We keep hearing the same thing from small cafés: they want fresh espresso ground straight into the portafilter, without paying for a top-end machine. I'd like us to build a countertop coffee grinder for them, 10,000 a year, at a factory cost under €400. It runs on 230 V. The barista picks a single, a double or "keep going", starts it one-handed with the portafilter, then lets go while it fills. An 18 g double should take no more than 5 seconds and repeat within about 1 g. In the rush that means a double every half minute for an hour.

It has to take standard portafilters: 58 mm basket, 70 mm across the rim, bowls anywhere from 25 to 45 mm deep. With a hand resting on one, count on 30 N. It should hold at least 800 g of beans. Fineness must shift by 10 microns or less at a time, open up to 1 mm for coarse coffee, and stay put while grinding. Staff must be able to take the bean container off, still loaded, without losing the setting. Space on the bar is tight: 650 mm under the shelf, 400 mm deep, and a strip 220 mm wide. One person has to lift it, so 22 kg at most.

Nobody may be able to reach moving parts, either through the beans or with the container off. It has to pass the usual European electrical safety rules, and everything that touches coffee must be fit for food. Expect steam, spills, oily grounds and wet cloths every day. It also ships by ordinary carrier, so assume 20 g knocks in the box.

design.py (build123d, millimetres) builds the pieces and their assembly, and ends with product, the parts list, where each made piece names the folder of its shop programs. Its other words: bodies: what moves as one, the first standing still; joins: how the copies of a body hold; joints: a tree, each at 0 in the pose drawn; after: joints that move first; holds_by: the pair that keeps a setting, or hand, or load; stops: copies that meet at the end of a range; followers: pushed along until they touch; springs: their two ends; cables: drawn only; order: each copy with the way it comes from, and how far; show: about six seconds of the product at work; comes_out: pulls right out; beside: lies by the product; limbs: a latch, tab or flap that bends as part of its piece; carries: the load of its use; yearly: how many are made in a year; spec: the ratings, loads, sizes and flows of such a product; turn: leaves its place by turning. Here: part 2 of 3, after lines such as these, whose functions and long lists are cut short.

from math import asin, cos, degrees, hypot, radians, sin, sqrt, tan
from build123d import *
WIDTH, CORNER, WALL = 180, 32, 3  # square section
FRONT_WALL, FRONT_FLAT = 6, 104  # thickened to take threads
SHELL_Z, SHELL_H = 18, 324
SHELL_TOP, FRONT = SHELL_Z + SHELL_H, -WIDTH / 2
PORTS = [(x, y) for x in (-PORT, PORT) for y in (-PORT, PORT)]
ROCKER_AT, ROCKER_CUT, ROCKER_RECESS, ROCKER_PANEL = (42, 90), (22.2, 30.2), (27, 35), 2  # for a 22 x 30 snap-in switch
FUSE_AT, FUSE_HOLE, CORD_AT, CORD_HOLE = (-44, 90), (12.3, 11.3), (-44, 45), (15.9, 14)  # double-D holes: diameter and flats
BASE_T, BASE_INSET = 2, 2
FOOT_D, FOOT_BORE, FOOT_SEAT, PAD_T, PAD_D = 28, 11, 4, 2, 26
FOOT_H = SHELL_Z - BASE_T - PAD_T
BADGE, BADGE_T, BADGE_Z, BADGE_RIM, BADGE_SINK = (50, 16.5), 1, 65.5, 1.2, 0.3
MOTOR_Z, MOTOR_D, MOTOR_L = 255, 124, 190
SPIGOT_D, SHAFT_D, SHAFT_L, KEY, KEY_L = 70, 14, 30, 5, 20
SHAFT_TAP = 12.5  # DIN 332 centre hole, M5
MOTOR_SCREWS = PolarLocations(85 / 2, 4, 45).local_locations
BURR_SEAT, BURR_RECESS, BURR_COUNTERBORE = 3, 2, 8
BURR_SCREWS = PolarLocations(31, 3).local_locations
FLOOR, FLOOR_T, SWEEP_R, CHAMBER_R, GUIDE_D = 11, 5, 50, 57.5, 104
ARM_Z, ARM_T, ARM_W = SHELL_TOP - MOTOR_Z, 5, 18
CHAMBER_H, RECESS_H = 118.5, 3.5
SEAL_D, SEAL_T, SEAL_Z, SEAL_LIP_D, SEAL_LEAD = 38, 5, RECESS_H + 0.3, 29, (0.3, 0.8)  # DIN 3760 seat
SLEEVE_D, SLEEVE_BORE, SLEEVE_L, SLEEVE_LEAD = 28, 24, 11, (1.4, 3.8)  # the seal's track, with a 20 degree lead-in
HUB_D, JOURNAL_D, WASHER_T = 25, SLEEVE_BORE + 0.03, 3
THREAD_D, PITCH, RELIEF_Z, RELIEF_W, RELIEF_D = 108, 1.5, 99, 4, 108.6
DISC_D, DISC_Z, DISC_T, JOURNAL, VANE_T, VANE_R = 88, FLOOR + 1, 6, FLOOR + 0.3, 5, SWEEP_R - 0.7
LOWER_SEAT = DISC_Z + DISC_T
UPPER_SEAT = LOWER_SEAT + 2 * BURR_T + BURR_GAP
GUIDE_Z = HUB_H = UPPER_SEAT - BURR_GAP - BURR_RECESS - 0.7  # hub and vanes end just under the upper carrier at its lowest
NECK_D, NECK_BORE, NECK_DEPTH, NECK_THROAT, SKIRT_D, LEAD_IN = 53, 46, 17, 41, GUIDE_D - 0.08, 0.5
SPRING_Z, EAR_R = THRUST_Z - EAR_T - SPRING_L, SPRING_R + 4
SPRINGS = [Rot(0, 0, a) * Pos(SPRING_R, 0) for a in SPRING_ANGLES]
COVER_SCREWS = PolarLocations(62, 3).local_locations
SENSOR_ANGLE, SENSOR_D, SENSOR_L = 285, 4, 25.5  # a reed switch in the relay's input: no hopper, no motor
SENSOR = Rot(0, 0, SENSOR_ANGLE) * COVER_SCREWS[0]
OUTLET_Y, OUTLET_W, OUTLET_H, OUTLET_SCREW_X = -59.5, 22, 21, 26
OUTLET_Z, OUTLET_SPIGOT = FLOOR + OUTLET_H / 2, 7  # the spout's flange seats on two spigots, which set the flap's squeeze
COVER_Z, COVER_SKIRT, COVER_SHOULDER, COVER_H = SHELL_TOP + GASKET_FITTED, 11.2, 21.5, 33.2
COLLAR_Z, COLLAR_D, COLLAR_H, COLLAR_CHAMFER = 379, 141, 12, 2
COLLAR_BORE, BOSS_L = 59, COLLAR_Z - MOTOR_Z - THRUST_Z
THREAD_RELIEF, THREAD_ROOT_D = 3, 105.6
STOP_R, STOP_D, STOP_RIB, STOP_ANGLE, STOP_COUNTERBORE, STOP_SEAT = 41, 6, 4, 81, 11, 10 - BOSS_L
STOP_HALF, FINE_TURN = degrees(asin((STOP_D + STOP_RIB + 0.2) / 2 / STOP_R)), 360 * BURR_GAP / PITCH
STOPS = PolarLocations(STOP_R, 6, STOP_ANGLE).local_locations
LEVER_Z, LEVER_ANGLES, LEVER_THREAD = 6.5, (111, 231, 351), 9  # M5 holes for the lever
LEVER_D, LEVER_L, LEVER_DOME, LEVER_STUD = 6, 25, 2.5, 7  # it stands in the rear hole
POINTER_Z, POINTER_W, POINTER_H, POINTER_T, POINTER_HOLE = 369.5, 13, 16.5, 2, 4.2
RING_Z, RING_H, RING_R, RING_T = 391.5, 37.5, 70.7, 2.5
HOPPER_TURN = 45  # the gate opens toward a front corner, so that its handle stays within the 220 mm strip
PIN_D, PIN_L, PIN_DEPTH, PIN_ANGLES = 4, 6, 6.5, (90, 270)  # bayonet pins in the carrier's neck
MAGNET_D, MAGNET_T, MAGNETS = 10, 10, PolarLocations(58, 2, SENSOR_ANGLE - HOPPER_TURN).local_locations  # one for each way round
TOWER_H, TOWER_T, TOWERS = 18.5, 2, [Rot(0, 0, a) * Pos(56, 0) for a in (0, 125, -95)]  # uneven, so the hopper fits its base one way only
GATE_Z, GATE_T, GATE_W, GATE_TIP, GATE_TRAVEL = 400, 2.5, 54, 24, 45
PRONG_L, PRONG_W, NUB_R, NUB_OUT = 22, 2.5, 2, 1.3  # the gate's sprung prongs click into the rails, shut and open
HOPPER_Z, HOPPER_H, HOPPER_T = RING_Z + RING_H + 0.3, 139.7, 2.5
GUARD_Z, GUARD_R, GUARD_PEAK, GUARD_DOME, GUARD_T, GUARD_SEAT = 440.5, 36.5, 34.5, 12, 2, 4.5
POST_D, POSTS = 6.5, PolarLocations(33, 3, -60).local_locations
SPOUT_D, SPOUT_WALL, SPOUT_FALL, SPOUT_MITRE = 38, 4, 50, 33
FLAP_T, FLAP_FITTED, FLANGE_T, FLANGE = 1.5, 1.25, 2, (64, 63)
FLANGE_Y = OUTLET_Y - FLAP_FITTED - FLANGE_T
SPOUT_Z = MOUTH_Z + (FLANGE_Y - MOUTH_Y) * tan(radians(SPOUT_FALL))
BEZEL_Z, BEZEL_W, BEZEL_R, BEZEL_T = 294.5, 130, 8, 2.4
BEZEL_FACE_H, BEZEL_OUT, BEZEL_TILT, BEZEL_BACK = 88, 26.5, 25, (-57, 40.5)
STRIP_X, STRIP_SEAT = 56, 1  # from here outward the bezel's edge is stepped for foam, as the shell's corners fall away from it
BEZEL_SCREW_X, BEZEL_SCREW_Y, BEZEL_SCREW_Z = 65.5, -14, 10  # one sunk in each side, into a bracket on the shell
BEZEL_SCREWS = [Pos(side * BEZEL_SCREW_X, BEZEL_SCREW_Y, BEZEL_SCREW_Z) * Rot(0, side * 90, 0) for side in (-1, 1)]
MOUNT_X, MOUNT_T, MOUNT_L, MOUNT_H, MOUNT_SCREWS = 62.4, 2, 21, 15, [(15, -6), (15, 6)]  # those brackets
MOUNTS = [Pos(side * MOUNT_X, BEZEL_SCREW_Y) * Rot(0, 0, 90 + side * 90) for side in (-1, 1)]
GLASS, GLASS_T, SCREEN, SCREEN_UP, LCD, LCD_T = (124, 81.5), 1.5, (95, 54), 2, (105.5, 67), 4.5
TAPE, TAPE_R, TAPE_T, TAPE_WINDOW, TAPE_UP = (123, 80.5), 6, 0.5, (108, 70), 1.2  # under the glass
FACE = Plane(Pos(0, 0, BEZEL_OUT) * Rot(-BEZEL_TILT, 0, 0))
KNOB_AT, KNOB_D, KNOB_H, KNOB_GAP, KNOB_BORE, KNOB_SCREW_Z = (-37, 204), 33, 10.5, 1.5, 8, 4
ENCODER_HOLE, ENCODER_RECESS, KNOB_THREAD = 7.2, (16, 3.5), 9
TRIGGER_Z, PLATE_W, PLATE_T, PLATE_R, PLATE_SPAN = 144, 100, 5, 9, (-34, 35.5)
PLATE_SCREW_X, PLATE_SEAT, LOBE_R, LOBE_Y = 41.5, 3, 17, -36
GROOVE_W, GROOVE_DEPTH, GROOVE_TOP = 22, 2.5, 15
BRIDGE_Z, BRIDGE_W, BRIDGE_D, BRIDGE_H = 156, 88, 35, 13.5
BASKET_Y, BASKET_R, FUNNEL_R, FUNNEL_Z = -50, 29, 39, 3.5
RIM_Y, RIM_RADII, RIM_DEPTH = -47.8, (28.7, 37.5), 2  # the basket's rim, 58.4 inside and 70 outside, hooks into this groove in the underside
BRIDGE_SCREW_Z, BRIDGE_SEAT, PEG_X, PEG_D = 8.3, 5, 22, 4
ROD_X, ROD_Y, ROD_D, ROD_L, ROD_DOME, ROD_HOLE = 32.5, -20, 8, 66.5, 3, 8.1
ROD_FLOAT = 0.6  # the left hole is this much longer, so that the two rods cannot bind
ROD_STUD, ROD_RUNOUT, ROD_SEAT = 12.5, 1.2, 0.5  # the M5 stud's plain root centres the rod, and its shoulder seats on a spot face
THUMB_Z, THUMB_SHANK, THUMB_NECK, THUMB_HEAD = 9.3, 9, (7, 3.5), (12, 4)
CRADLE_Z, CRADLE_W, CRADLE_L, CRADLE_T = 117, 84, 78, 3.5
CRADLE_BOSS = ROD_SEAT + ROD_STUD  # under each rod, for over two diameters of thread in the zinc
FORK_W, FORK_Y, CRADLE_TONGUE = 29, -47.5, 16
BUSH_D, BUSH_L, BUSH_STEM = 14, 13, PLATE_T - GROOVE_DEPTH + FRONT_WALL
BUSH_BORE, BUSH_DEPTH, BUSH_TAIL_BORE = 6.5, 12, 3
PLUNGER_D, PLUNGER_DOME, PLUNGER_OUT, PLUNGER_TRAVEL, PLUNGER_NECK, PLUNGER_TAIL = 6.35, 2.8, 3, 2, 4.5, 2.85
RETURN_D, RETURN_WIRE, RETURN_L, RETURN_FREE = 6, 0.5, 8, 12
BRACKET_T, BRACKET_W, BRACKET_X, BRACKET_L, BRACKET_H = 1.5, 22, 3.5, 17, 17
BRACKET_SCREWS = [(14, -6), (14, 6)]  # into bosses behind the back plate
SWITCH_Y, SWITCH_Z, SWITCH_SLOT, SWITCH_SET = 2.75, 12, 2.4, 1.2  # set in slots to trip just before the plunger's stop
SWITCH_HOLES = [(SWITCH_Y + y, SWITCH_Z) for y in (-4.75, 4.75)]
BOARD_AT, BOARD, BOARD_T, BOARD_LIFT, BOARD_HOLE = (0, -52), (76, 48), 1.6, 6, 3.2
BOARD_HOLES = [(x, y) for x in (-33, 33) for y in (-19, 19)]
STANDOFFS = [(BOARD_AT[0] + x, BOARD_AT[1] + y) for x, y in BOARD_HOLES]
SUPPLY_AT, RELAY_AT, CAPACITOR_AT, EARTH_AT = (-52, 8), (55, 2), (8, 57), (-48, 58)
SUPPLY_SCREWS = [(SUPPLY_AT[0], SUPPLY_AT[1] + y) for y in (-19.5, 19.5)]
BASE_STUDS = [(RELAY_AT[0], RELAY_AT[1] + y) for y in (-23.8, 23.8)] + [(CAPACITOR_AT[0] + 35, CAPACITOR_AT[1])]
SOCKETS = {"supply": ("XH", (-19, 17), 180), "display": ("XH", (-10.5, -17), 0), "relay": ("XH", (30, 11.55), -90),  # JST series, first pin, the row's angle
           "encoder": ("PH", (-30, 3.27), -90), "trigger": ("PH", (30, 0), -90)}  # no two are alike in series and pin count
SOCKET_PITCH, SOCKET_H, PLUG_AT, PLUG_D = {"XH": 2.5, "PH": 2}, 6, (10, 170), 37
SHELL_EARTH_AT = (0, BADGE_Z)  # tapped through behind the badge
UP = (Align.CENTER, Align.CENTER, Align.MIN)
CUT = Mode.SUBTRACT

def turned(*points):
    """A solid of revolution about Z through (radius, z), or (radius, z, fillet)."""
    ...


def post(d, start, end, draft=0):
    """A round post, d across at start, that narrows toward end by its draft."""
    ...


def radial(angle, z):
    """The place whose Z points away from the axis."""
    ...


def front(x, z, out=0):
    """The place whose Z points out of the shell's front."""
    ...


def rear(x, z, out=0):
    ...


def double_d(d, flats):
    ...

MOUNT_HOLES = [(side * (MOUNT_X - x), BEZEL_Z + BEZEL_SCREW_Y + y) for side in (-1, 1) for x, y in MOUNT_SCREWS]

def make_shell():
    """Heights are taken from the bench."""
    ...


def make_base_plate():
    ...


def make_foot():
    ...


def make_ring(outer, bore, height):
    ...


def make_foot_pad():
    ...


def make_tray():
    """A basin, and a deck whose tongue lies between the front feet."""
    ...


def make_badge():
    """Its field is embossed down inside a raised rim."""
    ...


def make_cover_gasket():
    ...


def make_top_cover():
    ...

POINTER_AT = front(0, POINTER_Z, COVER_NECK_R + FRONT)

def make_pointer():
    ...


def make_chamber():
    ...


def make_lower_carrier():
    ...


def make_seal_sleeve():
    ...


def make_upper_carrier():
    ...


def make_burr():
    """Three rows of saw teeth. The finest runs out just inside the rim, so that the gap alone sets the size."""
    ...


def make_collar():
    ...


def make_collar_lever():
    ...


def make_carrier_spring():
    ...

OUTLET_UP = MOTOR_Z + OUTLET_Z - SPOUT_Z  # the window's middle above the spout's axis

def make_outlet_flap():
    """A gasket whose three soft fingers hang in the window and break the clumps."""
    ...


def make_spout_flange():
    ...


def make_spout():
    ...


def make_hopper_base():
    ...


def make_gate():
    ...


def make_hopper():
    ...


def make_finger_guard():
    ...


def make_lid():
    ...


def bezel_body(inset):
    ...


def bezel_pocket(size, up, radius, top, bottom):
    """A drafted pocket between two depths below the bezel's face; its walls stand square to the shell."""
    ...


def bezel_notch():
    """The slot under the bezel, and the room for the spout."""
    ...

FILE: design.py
def bezel_moulding():
    t, ledge, deep = BEZEL_T, GLASS_T + TAPE_T, GLASS_T + LCD_T + 0.3
    with BuildPart() as p:
        add(bezel_body(0))
        fillet(p.faces().sort_by_distance(FACE.origin)[0].edges(), 1)
        add([bezel_body(t), bezel_notch()], mode=CUT)
        add(bezel_pocket((LCD[0] + 5.2, LCD[1] + 4.8), SCREEN_UP + 0.7, 3.5, GLASS_T + 1, deep + 2))
        with BuildPart():  # pads for the brackets
            with BuildSketch():
                with GridLocations(2 * MOUNT_X + 1.8, 1, 2, 1):
                    with Locations((0, BEZEL_SCREW_Y)):
                        Rectangle(1.5, 12)
            extrude(amount=2 * BEZEL_OUT, taper=-0.6)
            split(bisect_by=FACE.offset(-ledge - 1), keep=Keep.BOTTOM)
        add([bezel_pocket((GLASS[0] + 0.5, GLASS[1] + 0.3), 0, 6, 0, ledge), bezel_pocket((LCD[0] + 1, LCD[1] + 0.6), SCREEN_UP, 1.5, ledge, deep),
             bezel_pocket((72, 42), 0, 3, deep, deep + 2)], mode=CUT)
        with BuildSketch():  # seats for the foam strips
            with GridLocations(2 * STRIP_X + 20, 1, 2, 1):
                Rectangle(20, WIDTH)
        extrude(amount=STRIP_SEAT, taper=2, mode=CUT)
    return p.part


def make_bezel():
    with BuildPart() as p:
        add(bezel_moulding())
        with Locations(*BEZEL_SCREWS):
            add([post(3.4, -4, 0), post(6.72 + 1, 0.5, -2, 45)], mode=CUT)
    return p.part

def make_bezel_strip():
    """Soft foam, drawn as fitted: flat on the bezel's edge and pressed round the shell's corner."""
    w, h = BEZEL_W + 1.6, BEZEL_BACK[1] - BEZEL_BACK[0]
    with BuildPart() as p:
        with BuildSketch(Plane.XY.offset(STRIP_SEAT)):
            RectangleRounded(w, h, BEZEL_R)
            RectangleRounded(w - 2 * BEZEL_T, h - 2 * BEZEL_T, BEZEL_R - BEZEL_T, mode=CUT)
            with Locations((STRIP_X + 0.1, 0)):
                Rectangle(WIDTH, WIDTH, align=(Align.MIN, Align.CENTER), mode=Mode.INTERSECT)
        extrude(amount=-STRIP_SEAT - 2)
        with BuildSketch(Plane.XZ):  # the shell
            with Locations((0, -WIDTH / 2)):
                RectangleRounded(WIDTH, WIDTH, CORNER)
        extrude(amount=WIDTH / 2, both=True, mode=CUT)
    return p.part


def angle_bracket(t, length, height):
    """Its corner lies on the Y axis."""
    with BuildPart() as p:
        with BuildSketch(Plane.XZ) as s:
            Polygon((0, 0), (length, 0), (length, t), (t, t), (t, height), (0, height), align=None)
            fillet(s.vertices().sort_by_distance((t, t))[0], t)
            fillet(s.vertices().sort_by_distance((0, 0))[0], 2 * t)
        extrude(amount=BRACKET_W / 2, both=True)
    return p.part


def make_bezel_bracket():
    with BuildPart() as p:
        add(angle_bracket(MOUNT_T, MOUNT_L, MOUNT_H))
        with Locations(*MOUNT_SCREWS):
            add(post(3.4, 0, MOUNT_T), mode=CUT)
        add(radial(0, BEZEL_SCREW_Z) * post(3, 0, MOUNT_T), mode=CUT)
    return p.part


def make_display_tape():
    with BuildPart() as p:
        with BuildSketch():
            RectangleRounded(*TAPE, TAPE_R)
            with Locations((0, TAPE_UP)):
                RectangleRounded(*TAPE_WINDOW, 2, mode=CUT)
        extrude(amount=TAPE_T)
    return p.part


def make_knob():
    with BuildPart() as p:
        Cylinder(KNOB_D / 2, KNOB_H, align=UP)
        chamfer(p.edges().filter_by(GeomType.CIRCLE), 0.5)
        add(post(6, 0, KNOB_BORE), mode=CUT)
        with Locations(radial(-90, KNOB_SCREW_Z)):  # for the set screw
            add([post(3, 0, KNOB_THREAD), post(3.4, KNOB_THREAD, KNOB_D)], mode=CUT)
    return p.part


# ---------------------------------------------------------------- portafilter holder

PEG_Z = BRIDGE_H / 2
PLATE_HOLES = [(8.2, [(0, 0)]), (4.5, [(0, BRIDGE_Z + BRIDGE_SCREW_Z - TRIGGER_Z)]), (3.4, [(-PLATE_SCREW_X, 0), (PLATE_SCREW_X, 0)]),
               (PEG_D + 0.2, [(x, BRIDGE_Z + PEG_Z - TRIGGER_Z) for x in (-PEG_X, PEG_X)])]


def back_plate_casting():
    low, high = PLATE_SPAN
    with BuildPart() as p:
        with BuildSketch() as s:
            with Locations((0, (low + high) / 2)):
                RectangleRounded(PLATE_W, high - low, PLATE_R)
            with Locations((0, LOBE_Y / 2)):
                SlotCenterToCenter(-LOBE_Y, 2 * LOBE_R, rotation=90)
            fillet([v for v in s.vertices() if abs(abs(v.X) - LOBE_R) + abs(v.Y - low) < 0.01], 1.5)
        extrude(amount=PLATE_T, taper=2)
        fillet(p.edges().group_by(Axis.Z)[-1], 2.5)
        with BuildSketch(Plane.XY.offset(PLATE_T - GROOVE_DEPTH)):
            with Locations((0, LOBE_Y)):
                Circle(GROOVE_W / 2)
                Rectangle(GROOVE_W, GROOVE_TOP - LOBE_Y, align=(Align.CENTER, Align.MIN))
        extrude(amount=GROOVE_DEPTH, taper=-4, mode=CUT)
        fillet(p.edges(Select.LAST).group_by(Axis.Z)[0], 0.4)
        with BuildSketch():  # cored from behind
            with Locations((-27, -9), (27, -9)):
                RectangleRounded(16, 42, 3)
        extrude(amount=PLATE_T / 2, taper=4, mode=CUT)
        fillet(p.edges(Select.LAST).group_by(Axis.Z)[-1], 1)
        for d, places in PLATE_HOLES:
            with Locations(*places):
                add(post(d, 0, PLATE_T, -3), mode=CUT)
        with Locations((-PLATE_SCREW_X, 0), (PLATE_SCREW_X, 0)):
            add(post(7.5, PLATE_SEAT, PLATE_T, -12), mode=CUT)
        # the trigger and its switch sit on bosses behind, and come out with the plate
        for outer, core, places in ((BUSH_D + 1, 8.6, [(0, 0)]), (7, 2.2, BRACKET_SCREWS)):
            with Locations(*places):
                add(post(outer, 0, -FRONT_WALL, 2))
                add(turned((0, -FRONT_WALL), (core / 2, -FRONT_WALL), (core / 2 - 0.2, 0), (0, 0)), mode=CUT)
    return p.part


def make_back_plate():
    with BuildPart() as p:
        add(back_plate_casting())
        add(post(10, -FRONT_WALL, PLATE_T), mode=CUT)
        with Locations(*BRACKET_SCREWS):
            add([post(3, -FRONT_WALL, 0), post(2.5, 0, 2)], mode=CUT)
    return p.part


def bridge_casting():
    def funnel(more):
        return Pos(0, BASKET_Y) * turned((0, 0), (BASKET_R + more, 0), (BASKET_R + more + 0.1, FUNNEL_Z), (FUNNEL_R + more, BRIDGE_H), (0, BRIDGE_H))

    with BuildPart() as p:
        with BuildSketch():
            RectangleRounded(BRIDGE_W, 2 * BRIDGE_D, 1.5)
        extrude(amount=BRIDGE_H, taper=1)
        split(bisect_by=Plane.XZ)
        add(funnel(0), mode=CUT)
        fillet([e for e in p.edges().group_by(Axis.Z)[-1] if e.center().Y < -1], 0.6)
        with BuildPart(mode=CUT):  # cored from below
            with BuildSketch() as s:
                with Locations((6, -2.5)):
                    Rectangle(BRIDGE_W / 2 - 8.5, BRIDGE_D - 5, align=(Align.MIN, Align.MAX))
                with Locations((ROD_X, ROD_Y)):
                    Circle(ROD_HOLE / 2 + 2.1, mode=CUT)
                    Rectangle(20, 6.4, align=(Align.MIN, Align.CENTER), mode=CUT)
                    Rectangle(30, 3, rotation=225, align=(Align.MIN, Align.CENTER), mode=CUT)
                mirror(about=Plane.YZ)
            extrude(amount=BRIDGE_H - 2.5, dir=(0, 0, 1), taper=1.8)
            add(funnel(3.2), mode=CUT)
        lip, outer = RIM_RADII
        add(Pos(0, RIM_Y) * turned((lip, 0), (outer, 0), (outer - 0.2, RIM_DEPTH, 0.5), (lip + 0.2, RIM_DEPTH, 0.5)), mode=CUT)
        with Locations((-ROD_X, ROD_Y), (ROD_X, ROD_Y)):
            add(post(ROD_HOLE - 0.4, BRIDGE_H, 0, 1.7), mode=CUT)
        with Locations(*[Pos(x, 0, PEG_Z) * Rot(-90, 0, 0) for x in (-PEG_X, PEG_X)]):
            add(post(PEG_D, 0, 2.5, 3))
        with Locations(Pos(0, 0, BRIDGE_SCREW_Z) * Rot(90, 0, 0)):
            add([post(4.9, 0, BRIDGE_SEAT, 2.5), post(7.5, BRIDGE_SEAT, 25, -1.7)], mode=CUT)
    return p.part


def make_bridge():
    with BuildPart() as p:
        add(bridge_casting())
        with BuildSketch():
            with Locations((-ROD_X, ROD_Y)):
                SlotCenterToCenter(ROD_FLOAT, ROD_HOLE)
            with Locations((ROD_X, ROD_Y)):
                Circle(ROD_HOLE / 2)
        extrude(amount=BRIDGE_H, mode=CUT)
        add([Pos(0, ROD_Y) * radial(angle, THUMB_Z) * post(4, ROD_X, BRIDGE_W) for angle in (0, 180)], mode=CUT)
    return p.part


def cradle_casting():
    half, end = CRADLE_W / 2, CRADLE_W / 2 - 4
    with BuildPart() as p:
        with BuildSketch(Plane.XY.offset(-CRADLE_T)) as s:
            with BuildLine():
                for side in (-1, 1):
                    ThreePointArc((side * end, -0.4), (side * half, -CRADLE_L / 2), (side * end, -CRADLE_L))
                for y in (-0.4, -CRADLE_L):
                    Line((-end, y), (end, y))
            make_face()
            with Locations((0, -CRADLE_L)):
                SlotCenterToCenter(2 * (CRADLE_L + FORK_Y), FORK_W, rotation=90, mode=CUT)
            fillet(s.vertices().group_by(Axis.Y)[0], 9)
            fillet(s.vertices().group_by(Axis.Y)[-1], 5)
        extrude(amount=CRADLE_T, dir=(0, 0, 1))
        draft(p.faces().filter_by(Axis.Z, reverse=True), Plane.XY.offset(-CRADLE_T), 2)
        fillet(p.edges().group_by(Axis.Z)[-1], 1)
        with BuildSketch(Plane.XY.offset(-CRADLE_T)):
            Rectangle(CRADLE_TONGUE, 2 * GROOVE_DEPTH - 1)
        extrude(amount=CRADLE_T, taper=2)
        with Locations((-ROD_X, ROD_Y), (ROD_X, ROD_Y)):
            add(turned((0, -CRADLE_BOSS), (5, -CRADLE_BOSS, 0.5), (5.3, -CRADLE_T - 0.1, 0.6), (6.2, -CRADLE_T - 0.1), (6.2, -CRADLE_T), (0, -CRADLE_T)))
            add(post(3.9, -CRADLE_BOSS, 0, 2.2), mode=CUT)
    return p.part


def make_cradle():
    with BuildPart() as p:
        add(cradle_casting())
        with Locations((-ROD_X, ROD_Y), (ROD_X, ROD_Y)):
            add([post(5, -CRADLE_BOSS, 0), post(ROD_D + 0.4, -ROD_SEAT, 0)], mode=CUT)
    return p.part


def studded_pin(d, length, dome, stud):
    with BuildPart() as p:
        Cylinder(d / 2, length, align=UP)
        fillet(p.edges().sort_by(Axis.Z)[-1], dome)
        add(post(5, 0, -stud))
        chamfer(p.edges().sort_by(Axis.Z)[0], 0.6)
    return p.part


def make_rod():
    return studded_pin(ROD_D, ROD_L, ROD_DOME, ROD_STUD)


def make_thumb_screw():
    neck = THUMB_SHANK + THUMB_NECK[1]
    with BuildPart() as p:
        add(post(THUMB_HEAD[0], neck, neck + THUMB_HEAD[1]))  # knurled
        chamfer(p.edges().filter_by(GeomType.CIRCLE), 0.4)
        add([post(4, 0, THUMB_SHANK), post(THUMB_NECK[0], THUMB_SHANK, neck)])
        chamfer(p.edges().sort_by(Axis.Z)[0], 0.5)
    return p.part


def make_trigger_bush():
    with BuildPart() as p:
        add(turned((0, -BUSH_STEM), (4.2, -BUSH_STEM), (5, 0.8 - BUSH_STEM), (5, -2), (4.25, -2), (4.25, 0), (BUSH_D / 2, 0),
                   (BUSH_D / 2, BUSH_L - 1), (BUSH_D / 2 - 1, BUSH_L), (0, BUSH_L)))
        add([post(BUSH_BORE, BUSH_L, BUSH_L - BUSH_DEPTH), post(BUSH_TAIL_BORE, -BUSH_STEM, BUSH_L)], mode=CUT)
    return p.part


PLUNGER_HEAD_Z = BUSH_L - BUSH_DEPTH + RETURN_L
PLUNGER_STOP_Z = BUSH_L - BUSH_DEPTH + PLUNGER_TRAVEL
CLIP_Z, CLIP_W, PLUNGER_END = -BUSH_STEM - 0.65, 0.65, -BUSH_STEM - 2.1

def make_plunger():
    with BuildPart() as p:
        add(post(PLUNGER_D, PLUNGER_HEAD_Z, BUSH_L + PLUNGER_OUT))
        fillet(p.edges().sort_by(Axis.Z)[-1], PLUNGER_DOME)
        add([post(PLUNGER_NECK, PLUNGER_STOP_Z, PLUNGER_HEAD_Z), post(PLUNGER_TAIL, PLUNGER_END, PLUNGER_STOP_Z)])
        add(Pos(0, 0, CLIP_Z) * make_ring(6, 2.3, CLIP_W), mode=CUT)  # groove for a DIN 6799 clip
    return p.part


def make_return_spring():
    return make_ring(RETURN_D, RETURN_D - 2 * RETURN_WIRE, RETURN_L)


def make_switch_bracket():
    t, x = BRACKET_T, BRACKET_X
    with BuildPart() as p:
        add(Pos(x, 0) * angle_bracket(t, BRACKET_L, BRACKET_H))
        with Locations(*BRACKET_SCREWS):
            add(post(3.4, 0, t), mode=CUT)
        with BuildSketch(Plane.YZ.offset(x)):
            with Locations(*SWITCH_HOLES):
                SlotCenterToCenter(2 * SWITCH_SET, SWITCH_SLOT, rotation=90)
        extrude(amount=t, mode=CUT)
    return p.part

def make_control_board():
    with BuildPart() as p:
        with BuildSketch():
            Rectangle(*BOARD)
            with Locations(*BOARD_HOLES):
                Circle(BOARD_HOLE / 2, mode=CUT)
        extrude(amount=BOARD_T)
    return p.part


# ---------------------------------------------------------------- bought parts

def make_screw(d, length, head, height, kind="cap", drive=0):
    """kind: cap, pan, button, sunk or hex; drive: across the flats of its socket, or none for a cross recess."""
    top = 0 if kind == "sunk" else height
    with BuildPart() as p:
        if kind == "sunk":
            add(post(head, 0, -height, 45))
        elif kind == "hex":
            add(hexagon(head, 0, height))
        else:
            add(post(head, 0, height))
            fillet(p.edges().sort_by(Axis.Z)[-1], height * {"cap": 0.1, "pan": 0.55, "button": 0.85}[kind])
        add(post(d, 0, -length))
        if drive:
            add(hexagon(drive, top - 0.55 * height, top), mode=CUT)
        elif kind == "pan":
            with Locations(Pos(0, 0, top), Pos(0, 0, top) * Rot(0, 0, 90)):
                Box(0.55 * head, 0.13 * head, height, mode=CUT)
    return p.part


def hexagon(flats, start, end):
    corners = [(flats / sqrt(3) * cos(radians(a)), flats / sqrt(3) * sin(radians(a)), start) for a in range(0, 360, 60)]
    return Solid.extrude(Face(Wire.make_polygon(corners)), (0, 0, end - start))


def block(x, y, start, end, at=(0, 0)):
    return Pos(at[0] - x / 2, at[1] - y / 2, start) * Solid.make_box(x, y, end - start)


def bought(solids, holes=()):
    with BuildPart() as p:
        add(solids)
        if holes:
            add(holes, mode=CUT)
    return p.part


def make_nut(d, flats, height):
    return bought([hexagon(flats, 0, height)], [post(d, 0, height)])


def make_set_screw(d, length):
    return bought([post(d, 0, -length)], [hexagon(d / 2, -d / 2, 0)])


def shaft_key(more=0):
    with BuildPart() as p:
        with BuildSketch(Plane.YZ.offset(SHAFT_D / 2 - 3)):
            with Locations((0, SHAFT_L / 2)):
                SlotOverall(KEY_L, KEY, rotation=90)
        extrude(amount=KEY + more)
    return p.part


def make_motor():
    r = MOTOR_D / 2
    frame = turned((0, -MOTOR_L), (r - 8, -MOTOR_L), (r, 8 - MOTOR_L), (r, -28), (52.5, -8), (52.5, 0), (SPIGOT_D / 2 - 0.02, 0), (SPIGOT_D / 2 - 0.02, 2.5), (0, 2.5))
    return bought([frame], [post(30, -1, 3), post(17.1, -30, 0), *[at * post(6, 0, -12) for at in MOTOR_SCREWS]])


def make_motor_shaft():
    return bought([post(17, -30, 0), post(SHAFT_D - 0.02, 0, SHAFT_L)], [shaft_key(), post(5, SHAFT_L, SHAFT_L - SHAFT_TAP)])


def make_display_glass():
    with BuildPart() as p:
        with BuildSketch():
            RectangleRounded(*GLASS, 6.5)
            with Locations((0, SCREEN_UP)):
                Rectangle(*SCREEN, mode=CUT)
        extrude(amount=-GLASS_T)
    return p.part


def make_display_panel():
    back = -GLASS_T - LCD_T
    return bought([block(*SCREEN, -GLASS_T, 0, (0, SCREEN_UP)), block(*LCD, back, -GLASS_T, (0, SCREEN_UP)), block(66, 34, back - 5, back)])


def make_microswitch():
    x, top, foot = BRACKET_X - 3.2, SWITCH_Z - 6.6, SWITCH_Z + 2.9
    return bought([block(6.4, 19.8, top, foot, (x, SWITCH_Y)), *[block(2.4, 0.5, foot, foot + 3.3, (x, SWITCH_Y + y)) for y in (-8.3, 0.5, 7.8)]],
                  [block(3.1, 2.1, top, top + 3, (x, 0)), *[Pos(0, y) * radial(0, z) * post(2.35, -5, 5) for y, z in SWITCH_HOLES]])


def make_rocker():
    w, h = (size - 0.3 for size in ROCKER_CUT)
    return bought([block(w, h, -16, 0), block(w + 3, h + 3, 0, 2), block(w - 5, h - 6, 2, 5), block(10, h + 1.3, -ROCKER_PANEL - 2, -ROCKER_PANEL),  # snap barbs
                   *[block(0.8, 6.3, -25, -16, (x, y)) for x in (-5, 5) for y in (-7, 7)]])


def make_fuse_holder():
    return bought([post(15, 0, 5), extrude(double_d(*(size - 0.3 for size in FUSE_HOLE)), -12), post(10, -12, -30)])


def make_grommet():
    d, flats = (size - 0.2 for size in CORD_HOLE)
    barb = post(d + 1.2, -WALL, -11, 10) & block(flats, 2 * d, -11, 0)
    return bought([post(19, 0, 4), extrude(double_d(d, flats), -WALL), barb], [post(7, -11, 4)])


def make_mains_plug():
    body = turned((0, -26), (6, -26), (9, -6), (PLUG_D / 2, 0, 2), (PLUG_D / 2, 18), (0, 18))
    return bought([body, *[Pos(x, 0) * post(4.8, 18, 37) for x in (-9.5, 9.5)]])


if __name__ == "__main__":
    m2x10, m25x6 = make_screw(2, 10, 4, 1.6, "pan"), make_screw(2.5, 6, 5, 2.1, "pan")
    m3x6, m3x8 = make_screw(3, 6, 5.6, 2.4, "pan"), make_screw(3, 8, 5.6, 2.4, "pan")
    m4x8, m4x10, m4x16 = (make_screw(4, length, 7, 4, "cap", 3) for length in (8, 10, 16))
    m5x16, tapping = make_screw(5, 16, 9.5, 2.75, "button", 3), make_screw(2.9, 9.5, 5.5, 2.4, "pan")
    sunk_m3, sunk_m6 = make_screw(3, 8, 6.72, 1.86, "sunk", 2), make_screw(6, 20, 13.44, 3.72, "sunk", 4)
    burr, foot, pad, spring, rod, thumb = make_burr(), make_foot(), make_foot_pad(), make_carrier_spring(), make_rod(), make_thumb_screw()
    m2_nut, lock_nut, stud = make_nut(2, 4, 1.6), make_nut(4, 7, 5), bought([post(4, 0, 12)])
    standoff, mount, pin = make_ring(4.2, 3, BASE_T + BOARD_LIFT), make_bezel_bracket(), make_screw(PIN_D, PIN_L, 7, 2.2, "button")
    strip = make_bezel_strip()
    terminal, toothed_washer = bought([post(8, 0, 0.8), block(4, 12, 0, 0.8, (0, -6))], [post(4.3, 0, 1)]), make_ring(8, 4.3, 0.5)

    flip, hopper = Rot(180, 0, 0), Rot(0, 0, HOPPER_TURN)
    unit, base = Pos(0, 0, MOTOR_Z), Pos(0, 0, SHELL_Z)
    lower_burr, upper_burr = unit * Pos(0, 0, LOWER_SEAT), unit * Pos(0, 0, UPPER_SEAT) * flip
    flange = front(0, SPOUT_Z, FRONT - FLANGE_Y - FLANGE_T)
    bezel, holder = front(0, BEZEL_Z), Pos(0, FRONT - PLATE_T)
    trigger = front(0, TRIGGER_Z, PLATE_T - GROOVE_DEPTH)
    bracket = Pos(0, FRONT + FRONT_WALL, TRIGGER_Z) * Rot(-90, 0, 0)
    earth, shell_earth = base * Pos(*EARTH_AT), front(*SHELL_EARTH_AT, -FRONT_WALL) * Rot(0, 180, 0)
    encoder, knob = front(*KNOB_AT, -FRONT_WALL), front(*KNOB_AT, KNOB_GAP)

    assembly = Compound(children=[
        Location() * make_shell(),  # Shell-1
        base * Pos(0, 0, -BASE_T) * make_base_plate(),  # Base plate-1
        *[Pos(x, y, PAD_T) * foot for x, y in PORTS],  # Foot
        *[Pos(x, y) * pad for x, y in PORTS],  # Foot pad
        *[Pos(x, y, PAD_T + FOOT_H - FOOT_SEAT) * flip * m5x16 for x, y in PORTS],  # Foot screw
        Location() * make_tray(),  # Tray-1
        front(0, BADGE_Z) * make_badge(),  # Badge-1
        unit * make_chamber(),  # Chamber-1
        *[Pos(x, y, SHELL_TOP + ARM_T) * m5x16 for x, y in PORTS],  # Arm screw
        unit * Pos(0, 0, SEAL_Z) * make_ring(SEAL_D, SLEEVE_D, SEAL_T),  # Shaft seal-1
        unit * SENSOR * Pos(0, 0, CHAMBER_H - 0.5) * bought([post(SENSOR_D, 0, -SENSOR_L)]),  # Hopper switch-1
        unit * make_motor(),  # Motor-1
        unit * make_motor_shaft(),  # Motor shaft-1
        unit * shaft_key(),  # Key-1
        *[unit * Pos(0, 0, FLOOR) * at * sunk_m6 for at in MOTOR_SCREWS],  # Motor screw
        unit * make_lower_carrier(),  # Lower carrier-1
        unit * Pos(0, 0, JOURNAL - SLEEVE_L) * make_seal_sleeve(),  # Seal sleeve-1
        unit * Pos(0, 0, HUB_H) * make_ring(HUB_D, 5.3, WASHER_T),  # Shaft washer-1
        unit * Pos(0, 0, HUB_H + WASHER_T) * make_screw(5, 16, 8, 3.5, "hex"),  # Shaft screw-1
        *[at * burr for at in (lower_burr, upper_burr)],  # Burr
        *[seat * Pos(0, 0, BURR_SEAT) * at * m4x8 for seat in (lower_burr, upper_burr) for at in BURR_SCREWS],  # Burr screw
        unit * Pos(0, 0, UPPER_SEAT) * make_upper_carrier(),  # Upper carrier-1
        *[radial(angle, RING_Z - PIN_DEPTH) * Pos(0, 0, NECK_D / 2) * pin for angle in PIN_ANGLES],  # Bayonet pin
        *[unit * Pos(0, 0, SPRING_Z) * at * spring for at in SPRINGS],  # Carrier spring
        Pos(0, 0, SHELL_TOP) * make_cover_gasket(),  # Cover gasket-1
        Pos(0, 0, COVER_Z) * make_top_cover(),  # Top cover-1
        *[Pos(0, 0, COVER_Z + COVER_H) * at * sunk_m3 for at in COVER_SCREWS],  # Cover screw
        Pos(0, 0, COLLAR_Z) * make_collar(),  # Collar-1
        radial(LEVER_ANGLES[0], COLLAR_Z + LEVER_Z) * Pos(0, 0, COLLAR_D / 2) * make_collar_lever(),  # Collar lever-1
        Pos(0, 0, COLLAR_Z + STOP_SEAT) * STOPS[0] * make_screw(STOP_D, 16, 10, 6, "cap", 5),  # Stop screw-1
        POINTER_AT * make_pointer(),  # Pointer-1
        POINTER_AT * Pos(0, 0, POINTER_T) * m25x6,  # Pointer screw-1
        front(0, MOTOR_Z + OUTLET_Z, FRONT - OUTLET_Y) * make_outlet_flap(),  # Outlet flap-1
        flange * make_spout_flange(),  # Spout flange-1
        flange * Pos(0, 0, FLANGE_T) * Rot(SPOUT_FALL, 0, 0) * make_spout(),  # Spout-1
        *[flange * Pos(x, OUTLET_UP, FLANGE_T) * m4x10 for x in (-OUTLET_SCREW_X, OUTLET_SCREW_X)],  # Spout screw
        hopper * Pos(0, 0, RING_Z) * make_hopper_base(),  # Hopper base-1
        *[hopper * Pos(0, 0, RING_Z + RING_T) * at * bought([post(MAGNET_D, 0, MAGNET_T)]) for at in MAGNETS],  # Hopper magnet
        hopper * Pos(0, 0, GATE_Z) * make_gate(),  # Gate-1
        hopper * Pos(0, 0, HOPPER_Z) * make_hopper(),  # Hopper-1
        *[hopper * Pos(0, 0, RING_Z + TOWER_H - TOWER_T) * at * flip * tapping for at in TOWERS],  # Hopper screw
        hopper * Pos(0, 0, GUARD_Z) * make_finger_guard(),  # Finger guard-1
        hopper * Pos(0, 0, GUARD_Z + GUARD_SEAT) * POSTS[0] * make_screw(2.9, 13, 5.5, 2.4, "pan"),  # Guard screw-1
        Pos(0, 0, HOPPER_Z + HOPPER_H) * make_lid(),  # Lid-1
        bezel * make_bezel(),  # Bezel-1
        *[bezel * Pos(0, sum(BEZEL_BACK) / 2) * Rot(0, 0, a) * strip for a in (0, 180)],  # Bezel strip
        *[bezel * at * mount for at in MOUNTS],  # Bezel bracket
        *[front(x, z, MOUNT_T) * m3x8 for x, z in MOUNT_HOLES],  # Bezel bracket screw
        *[bezel * at * sunk_m3 for at in BEZEL_SCREWS],  # Bezel screw
        bezel * FACE.offset(-GLASS_T - TAPE_T).location * make_display_tape(),  # Display tape-1
        bezel * FACE.location * make_display_glass(),  # Display glass-1
        bezel * FACE.location * make_display_panel(),  # Display panel-1
        encoder * bought([block(12, 13, -6.5, 0), post(7, 0, 5)], [post(6.05, -3, 5)]),  # Encoder-1
        encoder * bought([post(5.95, -3, 15)], [block(6, 2, 8, 15, (0, -2.5))]),  # Encoder shaft-1
        front(*KNOB_AT, -ENCODER_RECESS[1]) * make_nut(7, 10, 2),  # Encoder nut-1
        knob * make_knob(),  # Knob-1
        knob * radial(-90, KNOB_SCREW_Z) * Pos(0, 0, 1.5 + 6) * make_set_screw(3, 6),  # Knob screw-1
        front(0, TRIGGER_Z) * make_back_plate(),  # Back plate-1
        *[front(x, TRIGGER_Z, PLATE_SEAT) * m3x8 for x in (-PLATE_SCREW_X, PLATE_SCREW_X)],  # Plate screw
        holder * Pos(0, 0, BRIDGE_Z) * make_bridge(),  # Bridge-1
        front(0, BRIDGE_Z + BRIDGE_SCREW_Z, PLATE_T + BRIDGE_SEAT) * m4x16,  # Bridge screw-1
        holder * Pos(0, 0, CRADLE_Z) * make_cradle(),  # Cradle-1
        *[holder * Pos(x, ROD_Y, CRADLE_Z - ROD_SEAT) * rod for x in (-ROD_X, ROD_X)],  # Rod
        *[holder * Pos(0, ROD_Y) * radial(a, BRIDGE_Z + THUMB_Z) * Pos(0, 0, ROD_X + ROD_D / 2) * thumb for a in (180, 0)],  # Thumb screw
        trigger * make_trigger_bush(),  # Trigger bush-1
        trigger * make_plunger(),  # Plunger-1
        trigger * Pos(0, 0, BUSH_L - BUSH_DEPTH) * make_return_spring(),  # Return spring-1
        trigger * Pos(0, 0, CLIP_Z + 0.05) * bought([make_ring(6, 2.3, 0.6)], [block(3, 1.94, 0, 1, (2, 0))]),  # Plunger clip-1
        bracket * make_switch_bracket(),  # Switch bracket-1
        *[bracket * Pos(x, y, BRACKET_T) * m3x6 for x, y in BRACKET_SCREWS],  # Bracket screw
        bracket * make_microswitch(),  # Microswitch-1
        bracket * bought([block(3, 2, SWITCH_Z - 8.9, SWITCH_Z - 5.1, (BRACKET_X - 3.2, 0))]),  # Microswitch button-1
        *[bracket * Pos(BRACKET_X - 6.4, y, z) * Rot(0, -90, 0) * m2x10 for y, z in SWITCH_HOLES],  # Switch screw
        *[bracket * Pos(BRACKET_X + BRACKET_T, y, z) * Rot(0, 90, 0) * m2_nut for y, z in SWITCH_HOLES],  # Switch nut
        *[base * Pos(x, y, -BASE_T) * standoff for x, y in STANDOFFS],  # Standoff
        base * Pos(*BOARD_AT, BOARD_LIFT) * make_control_board(),  # Control board-1
        *[base * Pos(x, y, BOARD_LIFT + BOARD_T) * m3x6 for x, y in STANDOFFS],  # Board screw
        base * bought([block(51, 62.5, 0, 28, SUPPLY_AT)], [Pos(*at) * post(3, 0, 5) for at in SUPPLY_SCREWS]),  # Power supply-1

        *[base * Pos(x, y, -BASE_T) * flip * m3x6 for x, y in SUPPLY_SCREWS],  # Supply screw
        base * bought([block(45, 58, 0, 23, RELAY_AT)], [Pos(*at) * post(d, z, 23) for at in BASE_STUDS[:2] for d, z in ((4.5, 0), (12, 4))]),  # Relay-1
        base * bought([block(58, 44, 0, 32, CAPACITOR_AT), block(14, 12, 0, 4, BASE_STUDS[2])], [Pos(*BASE_STUDS[2]) * post(4.5, 0, 4)]),  # Capacitor-1
        *[base * Pos(x, y, -BASE_T) * stud for x, y in BASE_STUDS],  # Base stud
        *[base * Pos(x, y, 4) * lock_nut for x, y in BASE_STUDS],  # Base nut
        base * Pos(*EARTH_AT, -BASE_T) * stud,  # Earth stud-1
        *[at * terminal for at in (earth, earth * Pos(0, 0, 0.8) * Rot(0, 0, 90), shell_earth * Pos(0, 0, 0.5))],  # Earth terminal
        *[at * toothed_washer for at in (earth * Pos(0, 0, 1.6), shell_earth)],  # Earth washer
        earth * Pos(0, 0, 2.1) * make_nut(4, 7, 3.2),  # Earth nut-1
        shell_earth * Pos(0, 0, 1.3) * make_screw(4, 6, 8, 3.1, "pan"),  # Earth screw-1
        rear(*ROCKER_AT, ROCKER_PANEL - WALL) * make_rocker(),  # Mains switch-1
        rear(*FUSE_AT) * make_fuse_holder(),  # Fuse holder-1
        rear(*FUSE_AT, -WALL) * flip * make_nut(12, 14, 3),  # Fuse nut-1
        rear(*CORD_AT) * make_grommet(),  # Cord grommet-1
        Pos(*PLUG_AT, PLUG_D / 2) * Rot(0, 90, 0) * make_mains_plug(),  # Mains plug-1
    ])


def copies(name, count, first=1):
    return [f"{name}-{k}" for k in range(first, first + count)]


def made(folder, material, finish, **more):
    return {"folder": folder, "material": material, "finish": finish, **more}


def thread(d, pitch, start, end, male=False):
    return {"male": male, "d": d, "pitch": pitch, "from": list(start), "to": list(end)}

def put(names, way, travel):
    return {"put": [names] if isinstance(names, str) else names, "from": list(way), "travel": travel}


def inside(names, out):
    """Brought down into the open shell, then toward the wall."""
    return {"put": [names] if isinstance(names, str) else names, "path": [[0, out, 0], [0, 0, SHELL_H]]}


def wire(colour, *points, d=2.4):
    return {"d": d, "finish": f"{colour} plastic", "through": [["frame", list(at), list(way)] for at, way in points]}


def loom(socket, colours, step, *points):
    """Thin cores that leave a socket of the board and run on side by side, a step apart."""
    series, at, angle = SOCKETS[socket]
    first = Vector(*BOARD_AT, SHELL_Z + BOARD_LIFT + BOARD_T + SOCKET_H) + at
    return [wire(colour, (first + Vector(k * SOCKET_PITCH[series], 0).rotate(Axis.Z, angle), ABOVE), *[(Vector(at) + Vector(step) * k, way) for at, way in points], d=1.3)
            for k, colour in enumerate(colours) if colour]


ABOVE, BELOW, AHEAD, BEHIND, LEFT, RIGHT = (0, 0, 1), (0, 0, -1), (0, -1, 0), (0, 1, 0), (-1, 0, 0), (1, 0, 0)
OFF_FACE = (0, -cos(radians(BEZEL_TILT)), sin(radians(BEZEL_TILT)))
GATE_OUT = (-cos(radians(HOPPER_TURN)), -sin(radians(HOPPER_TURN)), 0)
MOTOR = ("built-in single-phase induction motor 230 V 550 W 1400 rpm, anticlockwise seen from the shaft end, smooth 124 mm frame, IEC 71 B14 face, "
         "drive-end bearing located axially and preloaded, with fan and thermal protector")
DISPLAY = "4.3 inch serial touch display with bonded cover glass, 5 V 1.5 W"
ENCODER = "rotary encoder with detents and push switch, M7 bush, 6 mm flatted shaft"
MICROSWITCH = "subminiature microswitch 5 V 0.1 A, pin button"
DIE_CAST = "aluminium EN AC-44300"  # low in copper, for food contact
GALVANISED, TURNED_STAINLESS = "galvanised steel DX51D", "stainless steel 303"
COARSE_TURN = 360 - STOP_HALF - STOP_ANGLE
CRADLE_LOW = TRIGGER_Z + LOBE_Y - sqrt(GROOVE_W ** 2 - CRADLE_TONGUE ** 2) / 2 - CRADLE_Z + CRADLE_T
CRADLE_HIGH = TRIGGER_Z - BUSH_D / 2 - CRADLE_Z
THUMB_AT = [0, FRONT - PLATE_T + ROD_Y, BRIDGE_Z + THUMB_Z]
PRONGS, PRONG_ROOT, PRONG_Y = {"front prong": -1, "rear prong": 1}, GATE_TIP + 2, (GATE_W - PRONG_W) / 2
LEVER_STUD_THREAD, ROD_STUD_THREAD = ([thread(5, 0.8, (0, 0, -stud), (0, 0, -ROD_RUNOUT), True)] for stud in (LEVER_STUD, ROD_STUD))
SPRING_SEAT = FRONT - PLATE_T + GROOVE_DEPTH - BUSH_L + BUSH_DEPTH

# Terminals; those on the rear wall take insulated flag receptacles
CORD_END = (CORD_AT[0], 74, CORD_AT[1])
FUSE_IN, FUSE_OUT = (FUSE_AT[0], 60, FUSE_AT[1]), (FUSE_AT[0] + 5, 70, FUSE_AT[1])
LIVE_IN, LIVE_OUT, NEUTRAL_IN, NEUTRAL_OUT = [(ROCKER_AT[0] + x, 66, ROCKER_AT[1] + z) for x in (-5, 5) for z in (10, -10)]
SUPPLY_L, SUPPLY_N, SUPPLY_DC = [(SUPPLY_AT[0] + x, SUPPLY_AT[1] + y, SHELL_Z + 28) for x, y in ((-8, 26), (-16, 26), (18, -26))]
RELAY_L, RELAY_T, RELAY_DC = [(RELAY_AT[0] + x, RELAY_AT[1] + y, SHELL_Z + 23) for x, y in ((-14, 22), (14, 22), (14, -22))]
CAPACITOR_TABS = [(CAPACITOR_AT[0] + x, CAPACITOR_AT[1] - 15, SHELL_Z + 32) for x in (-4, 4)]
EARTH, EARTH_OUT = (EARTH_AT[0], EARTH_AT[1] - 10, SHELL_Z + 0.8), (EARTH_AT[0] + 10, EARTH_AT[1], SHELL_Z + 1.6)
SHELL_EARTH = (SHELL_EARTH_AT[0], FRONT + FRONT_WALL + 1.3, SHELL_EARTH_AT[1] - 10)
MOTOR_L1, MOTOR_N, *MOTOR_AUX, MOTOR_EARTH = [Vector(MOTOR_D / 2, 0, 125).rotate(Axis.Z, a) for a in (15, 25, 85, 95, 150)]
SENSOR_LEADS = [SENSOR.position + (x, 0, MOTOR_Z + CHAMBER_H - 0.5 - SENSOR_L) for x in (-0.7, 0.7)]
DISPLAY_PLUG = (front(0, BEZEL_Z) * FACE.location * Pos(-28, 8, -GLASS_T - LCD_T - 5)).position

product = {
    "name": "On-demand espresso grinder",
    "yearly": 10000,
    "pieces": {
        "Shell": made("shell", "aluminium 6063-T6", "#1c1c1e paint"),
        "Base plate": made("base_plate", GALVANISED, "zinc steel"),
        "Foot": made("foot", "aluminium 6061-T6", "polished aluminium"),
        "Foot pad": made("foot_pad", "rubber NBR", "black rubber"),
        "Tray": made("tray", "ABS", "#1c1c1e plastic"),
        "Badge": made("badge", "aluminium 5052-H32", "aluminium"),
        "Chamber": made("chamber", DIE_CAST, "aluminium", threads=[thread(THREAD_D, PITCH, (0, 0, CHAMBER_H), (0, 0, RELIEF_Z + RELIEF_W))]),
        "Lower carrier": made("lower_carrier", DIE_CAST, "aluminium"),
        "Seal sleeve": made("seal_sleeve", "stainless steel 420", "stainless steel"),
        "Upper carrier": made("upper_carrier", DIE_CAST, "chrome"),
        "Burr": made("burr", "stainless steel 420", "stainless steel"),
        "Carrier spring": made("carrier_spring", "stainless steel 304", "stainless steel"),
        "Cover gasket": made("cover_gasket", "foam", "black foam"),
        "Top cover": made("top_cover", "zinc", "chrome"),
        "Collar": made("collar", "aluminium 6061-T6", "#26262a anodised",
                       threads=[thread(THREAD_D, PITCH, (0, 0, -BOSS_L), (0, 0, -THREAD_RELIEF), True)]),
        "Collar lever": made("collar_lever", TURNED_STAINLESS, "stainless steel", threads=LEVER_STUD_THREAD),
        "Pointer": made("pointer", "ABS", "#1c1c1e plastic"),
        "Outlet flap": made("outlet_flap", "silicone", "white silicone"),
        "Spout flange": made("spout_flange", "stainless steel 304", "stainless steel"),
        "Spout": made("spout", "stainless steel 304", "polished stainless steel"),
        "Hopper base": made("hopper_base", "ABS", "#1c1c1e plastic"),
        "Gate": made("gate", "acetal (POM)", "#1c1c1e plastic"),
        "Hopper": made("hopper", "copolyester", "clear"),
        "Finger guard": made("finger_guard", "copolyester", "clear"),
        "Lid": made("lid", "ABS", "#1c1c1e plastic"),
        "Bezel": made("bezel", "ABS V0", "#1c1c1e plastic"),
        "Bezel strip": made("bezel_strip", "foam", "black foam"),
        "Bezel bracket": made("bezel_bracket", GALVANISED, "zinc steel"),
        "Display tape": made("display_tape", "foam", "black foam"),
        "Knob": made("knob", "aluminium 6061-T6", "#26262a anodised"),
        "Back plate": made("back_plate", "zinc", "chrome", threads=[thread(10, 1, (0, 0, PLATE_T - GROOVE_DEPTH), (0, 0, -FRONT_WALL))]),
        "Bridge": made("bridge", "zinc", "chrome", threads=[
            thread(4, 0.7, (s * BRIDGE_W / 2, ROD_Y, THUMB_Z), (s * (ROD_X + ROD_D / 2), ROD_Y, THUMB_Z)) for s in (-1, 1)]),
        "Cradle": made("cradle", "zinc", "chrome", threads=[thread(5, 0.8, (x, ROD_Y, -ROD_SEAT - ROD_RUNOUT), (x, ROD_Y, -CRADLE_BOSS)) for x in (-ROD_X, ROD_X)]),
        "Rod": made("rod", TURNED_STAINLESS, "stainless steel", threads=ROD_STUD_THREAD),
        "Thumb screw": made("thumb_screw", TURNED_STAINLESS, "stainless steel", threads=[thread(4, 0.7, (0, 0, 0), (0, 0, THUMB_SHANK), True)]),
        "Trigger bush": made("trigger_bush", "brass C360", "brass", threads=[thread(10, 1, (0, 0, -BUSH_STEM), (0, 0, -2), True)]),
        "Plunger": made("plunger", TURNED_STAINLESS, "polished stainless steel"),
        "Return spring": made("return_spring", "stainless steel 304", "stainless steel"),
        "Switch bracket": made("switch_bracket", GALVANISED, "zinc steel"),
        "Control board": made("control_board", "FR4", "green"),
        "Motor": {"bought": MOTOR, "finish": "aluminium", "material": "steel", "grams": 10400,
                  "threads": [thread(6, 1, at.position, at.position - (0, 0, 12)) for at in MOTOR_SCREWS]},
        "Motor shaft": {"bought": MOTOR, "finish": "steel", "material": "steel",
                        "threads": [thread(5, 0.8, (0, 0, SHAFT_L), (0, 0, SHAFT_L - SHAFT_TAP))]},
        "Key": {"bought": "parallel key DIN 6885 A 5x5x20", "finish": "steel", "material": "steel"},
        "Shaft seal": {"bought": "radial shaft seal 28x38x5, food-grade FKM", "finish": "black rubber", "material": "rubber FKM"},  # it bears coffee oil and hot water
        "Shaft washer": {"bought": "thick shaft-end washer 5.3x25x3, stainless", "finish": "stainless steel", "material": "stainless steel 304"},  # it caps the keyway
        "Bayonet pin": {"bought": "round-head grooved pin ISO 8746 4x6 A2", "finish": "stainless steel", "material": "stainless steel 304"},
        "Hopper switch": {"bought": "reed switch, normally open, 1.5 mT, 5 V 0.1 A, potted 4 x 25.5 with leads", "finish": "black plastic", "grams": 2},
        "Hopper magnet": {"bought": "MAGNET 10x10"},
        "Display glass": {"bought": DISPLAY, "finish": "#08080a plastic", "material": "glass", "grams": 20},
        "Display panel": {"bought": DISPLAY, "finish": "#26282e plastic", "grams": 75},
        "Encoder": {"bought": ENCODER, "finish": "zinc steel", "grams": 4, "threads": [thread(7, 0.75, (0, 0, 0), (0, 0, 5), True)]},
        "Encoder shaft": {"bought": ENCODER, "finish": "aluminium", "grams": 2},
        "Encoder nut": {"bought": "panel nut M7x0.75", "finish": "zinc steel", "material": "steel", "threads": [thread(7, 0.75, (0, 0, 0), (0, 0, 2))]},
        "Microswitch": {"bought": MICROSWITCH, "finish": "black plastic", "grams": 2},
        "Microswitch button": {"bought": MICROSWITCH, "finish": "red plastic", "grams": 0.1},
        "Power supply": {"bought": "enclosed power supply 230 V to 5 V 15 W", "finish": "aluminium", "grams": 130,
                         "threads": [thread(3, 0.5, (*at, 0), (*at, 5)) for at in SUPPLY_SCREWS]},
        "Relay": {"bought": "solid-state relay 230 V 25 A, input 3 to 32 V", "finish": "black plastic", "grams": 100},
        "Capacitor": {"bought": "motor run capacitor CBB61 16 uF 450 V", "finish": "black plastic", "grams": 90},
        "Earth terminal": {"bought": "crimp ring terminal M4", "finish": "brass", "material": "brass C260"},
        "Earth washer": {"bought": "toothed lock washer DIN 6798 A4.3", "finish": "zinc steel", "material": "spring steel"},
        "Mains switch": {"bought": "two-pole snap-in rocker switch 250 V 16 A", "finish": "black plastic", "grams": 14},
        "Fuse holder": {"bought": "flatted panel fuse holder with 5x20 fuse T6.3 A 250 V", "finish": "black plastic", "grams": 7,
                        "threads": [thread(12, 1, (0, 0, 0), (0, 0, -12), True)]},
        "Fuse nut": {"bought": "plastic panel nut M12x1", "finish": "black plastic", "material": "PA6", "threads": [thread(12, 1, (0, 0, 0), (0, 0, 3))]},
        "Cord grommet": {"bought": "snap-in double-D strain relief grommet, clamps a 7 mm cord", "finish": "black plastic", "material": "PA6"},
        "Mains plug": {"bought": "earthed plug CEE 7/7 250 V 16 A, moulded on a 3 x 1 mm2 cord", "finish": "black plastic", "material": "PVC"},
        "Plunger clip": {"bought": "DIN6799 2.3 A2", "finish": "stainless steel", "material": "stainless spring steel 301"}, "Standoff": {"bought": "STANDOFF M3x8"},
        "Earth stud": {"bought": "STUD M4x12"}, "Earth nut": {"bought": "ISO4032 M4"},
        "Base stud": {"bought": "STUD M4x12"}, "Base nut": {"bought": "ISO10511 M4"}, "Switch nut": {"bought": "ISO4032 M2"},
        **{name: {"bought": f"{size} A2 with nylon patch", "finish": "stainless steel"} for size, names in {
            "ISO7380 M5x16": ["Foot screw", "Arm screw"], "ISO10642 M6x20": ["Motor screw"], "ISO10642 M3x8": ["Cover screw", "Bezel screw"], "ISO4017 M5x16": ["Shaft screw"],
            "ISO4762 M4x8": ["Burr screw"], "ISO4762 M4x10": ["Spout screw"], "ISO4762 M4x16": ["Bridge screw"],
            "ISO7045 M2x10": ["Switch screw"], "ISO7045 M2.5x6": ["Pointer screw"], "ISO7045 M3x8": ["Plate screw", "Bezel bracket screw"],
            "ISO7045 M3x6": ["Bracket screw", "Board screw", "Supply screw"],
            "ISO4026 M3x6": ["Knob screw"], "ISO4762 M6x16": ["Stop screw"], "ISO7045 M4x6": ["Earth screw"],
        }.items() for name in names},
        "Hopper screw": {"bought": "TAPPING 2.9x9.5 A2", "finish": "stainless steel"}, "Guard screw": {"bought": "TAPPING 2.9x13 A2", "finish": "stainless steel"},
    },
    "bodies": {
        "frame": ["Shell-1"],
        "rotor": ["Motor shaft-1", "Key-1", "Lower carrier-1", "Seal sleeve-1", "Shaft washer-1", "Shaft screw-1", "Burr-1", *copies("Burr screw", 3)],
        "collar": ["Collar-1", "Stop screw-1", "Collar lever-1"],
        "carrier": ["Upper carrier-1", "Burr-2", *copies("Burr screw", 3, 4), *copies("Bayonet pin", 2), "Hopper base-1", "Hopper-1",
                    *copies("Hopper magnet", 2), *copies("Hopper screw", 3), "Finger guard-1", "Guard screw-1"],
        "gate": ["Gate-1"], "lid": ["Lid-1"],
        "cradle": ["Cradle-1", *copies("Rod", 2)], "left screw": ["Thumb screw-1"], "right screw": ["Thumb screw-2"],
        "plunger": ["Plunger-1", "Plunger clip-1"], "button": ["Microswitch button-1"],
        "knob": ["Knob-1", "Knob screw-1", "Encoder shaft-1"],
    },
    "joins": [
        ["Spout-1", "Spout flange-1", "weld"],  # TIG fillet
        ["Shaft seal-1", "Chamber-1", "press"],  # drawn as fitted, without its rubber's oversize
        *[[name, "Base plate-1", "press"] for name in [*copies("Standoff", 4), *copies("Base stud", 3), "Earth stud-1"]],  # self-clinching
        ["Seal sleeve-1", "Lower carrier-1", "press"], *[[name, "Upper carrier-1", "press"] for name in copies("Bayonet pin", 2)],
        ["Hopper switch-1", "Chamber-1", "glue"], *[[name, "Hopper base-1", "glue"] for name in copies("Hopper magnet", 2)],
        ["Rod-1", "Cradle-1", "glue"], ["Rod-2", "Cradle-1", "glue"], ["Trigger bush-1", "Back plate-1", "glue"],  # screwed tight with thread lock
        *[[pad, foot, "glue"] for pad, foot in zip(copies("Foot pad", 4), copies("Foot", 4))],
        ["Badge-1", "Shell-1", "glue"], ["Cover gasket-1", "Shell-1", "glue"],
        *[[name, "Bezel-1", "glue"] for name in copies("Bezel strip", 2)], ["Display tape-1", "Bezel-1", "glue"], ["Display glass-1", "Display tape-1", "glue"],  # self-adhesive
        ["Mains switch-1", "Shell-1", "snap"], ["Cord grommet-1", "Shell-1", "snap"], ["Plunger clip-1", "Plunger-1", "snap"],
    ],
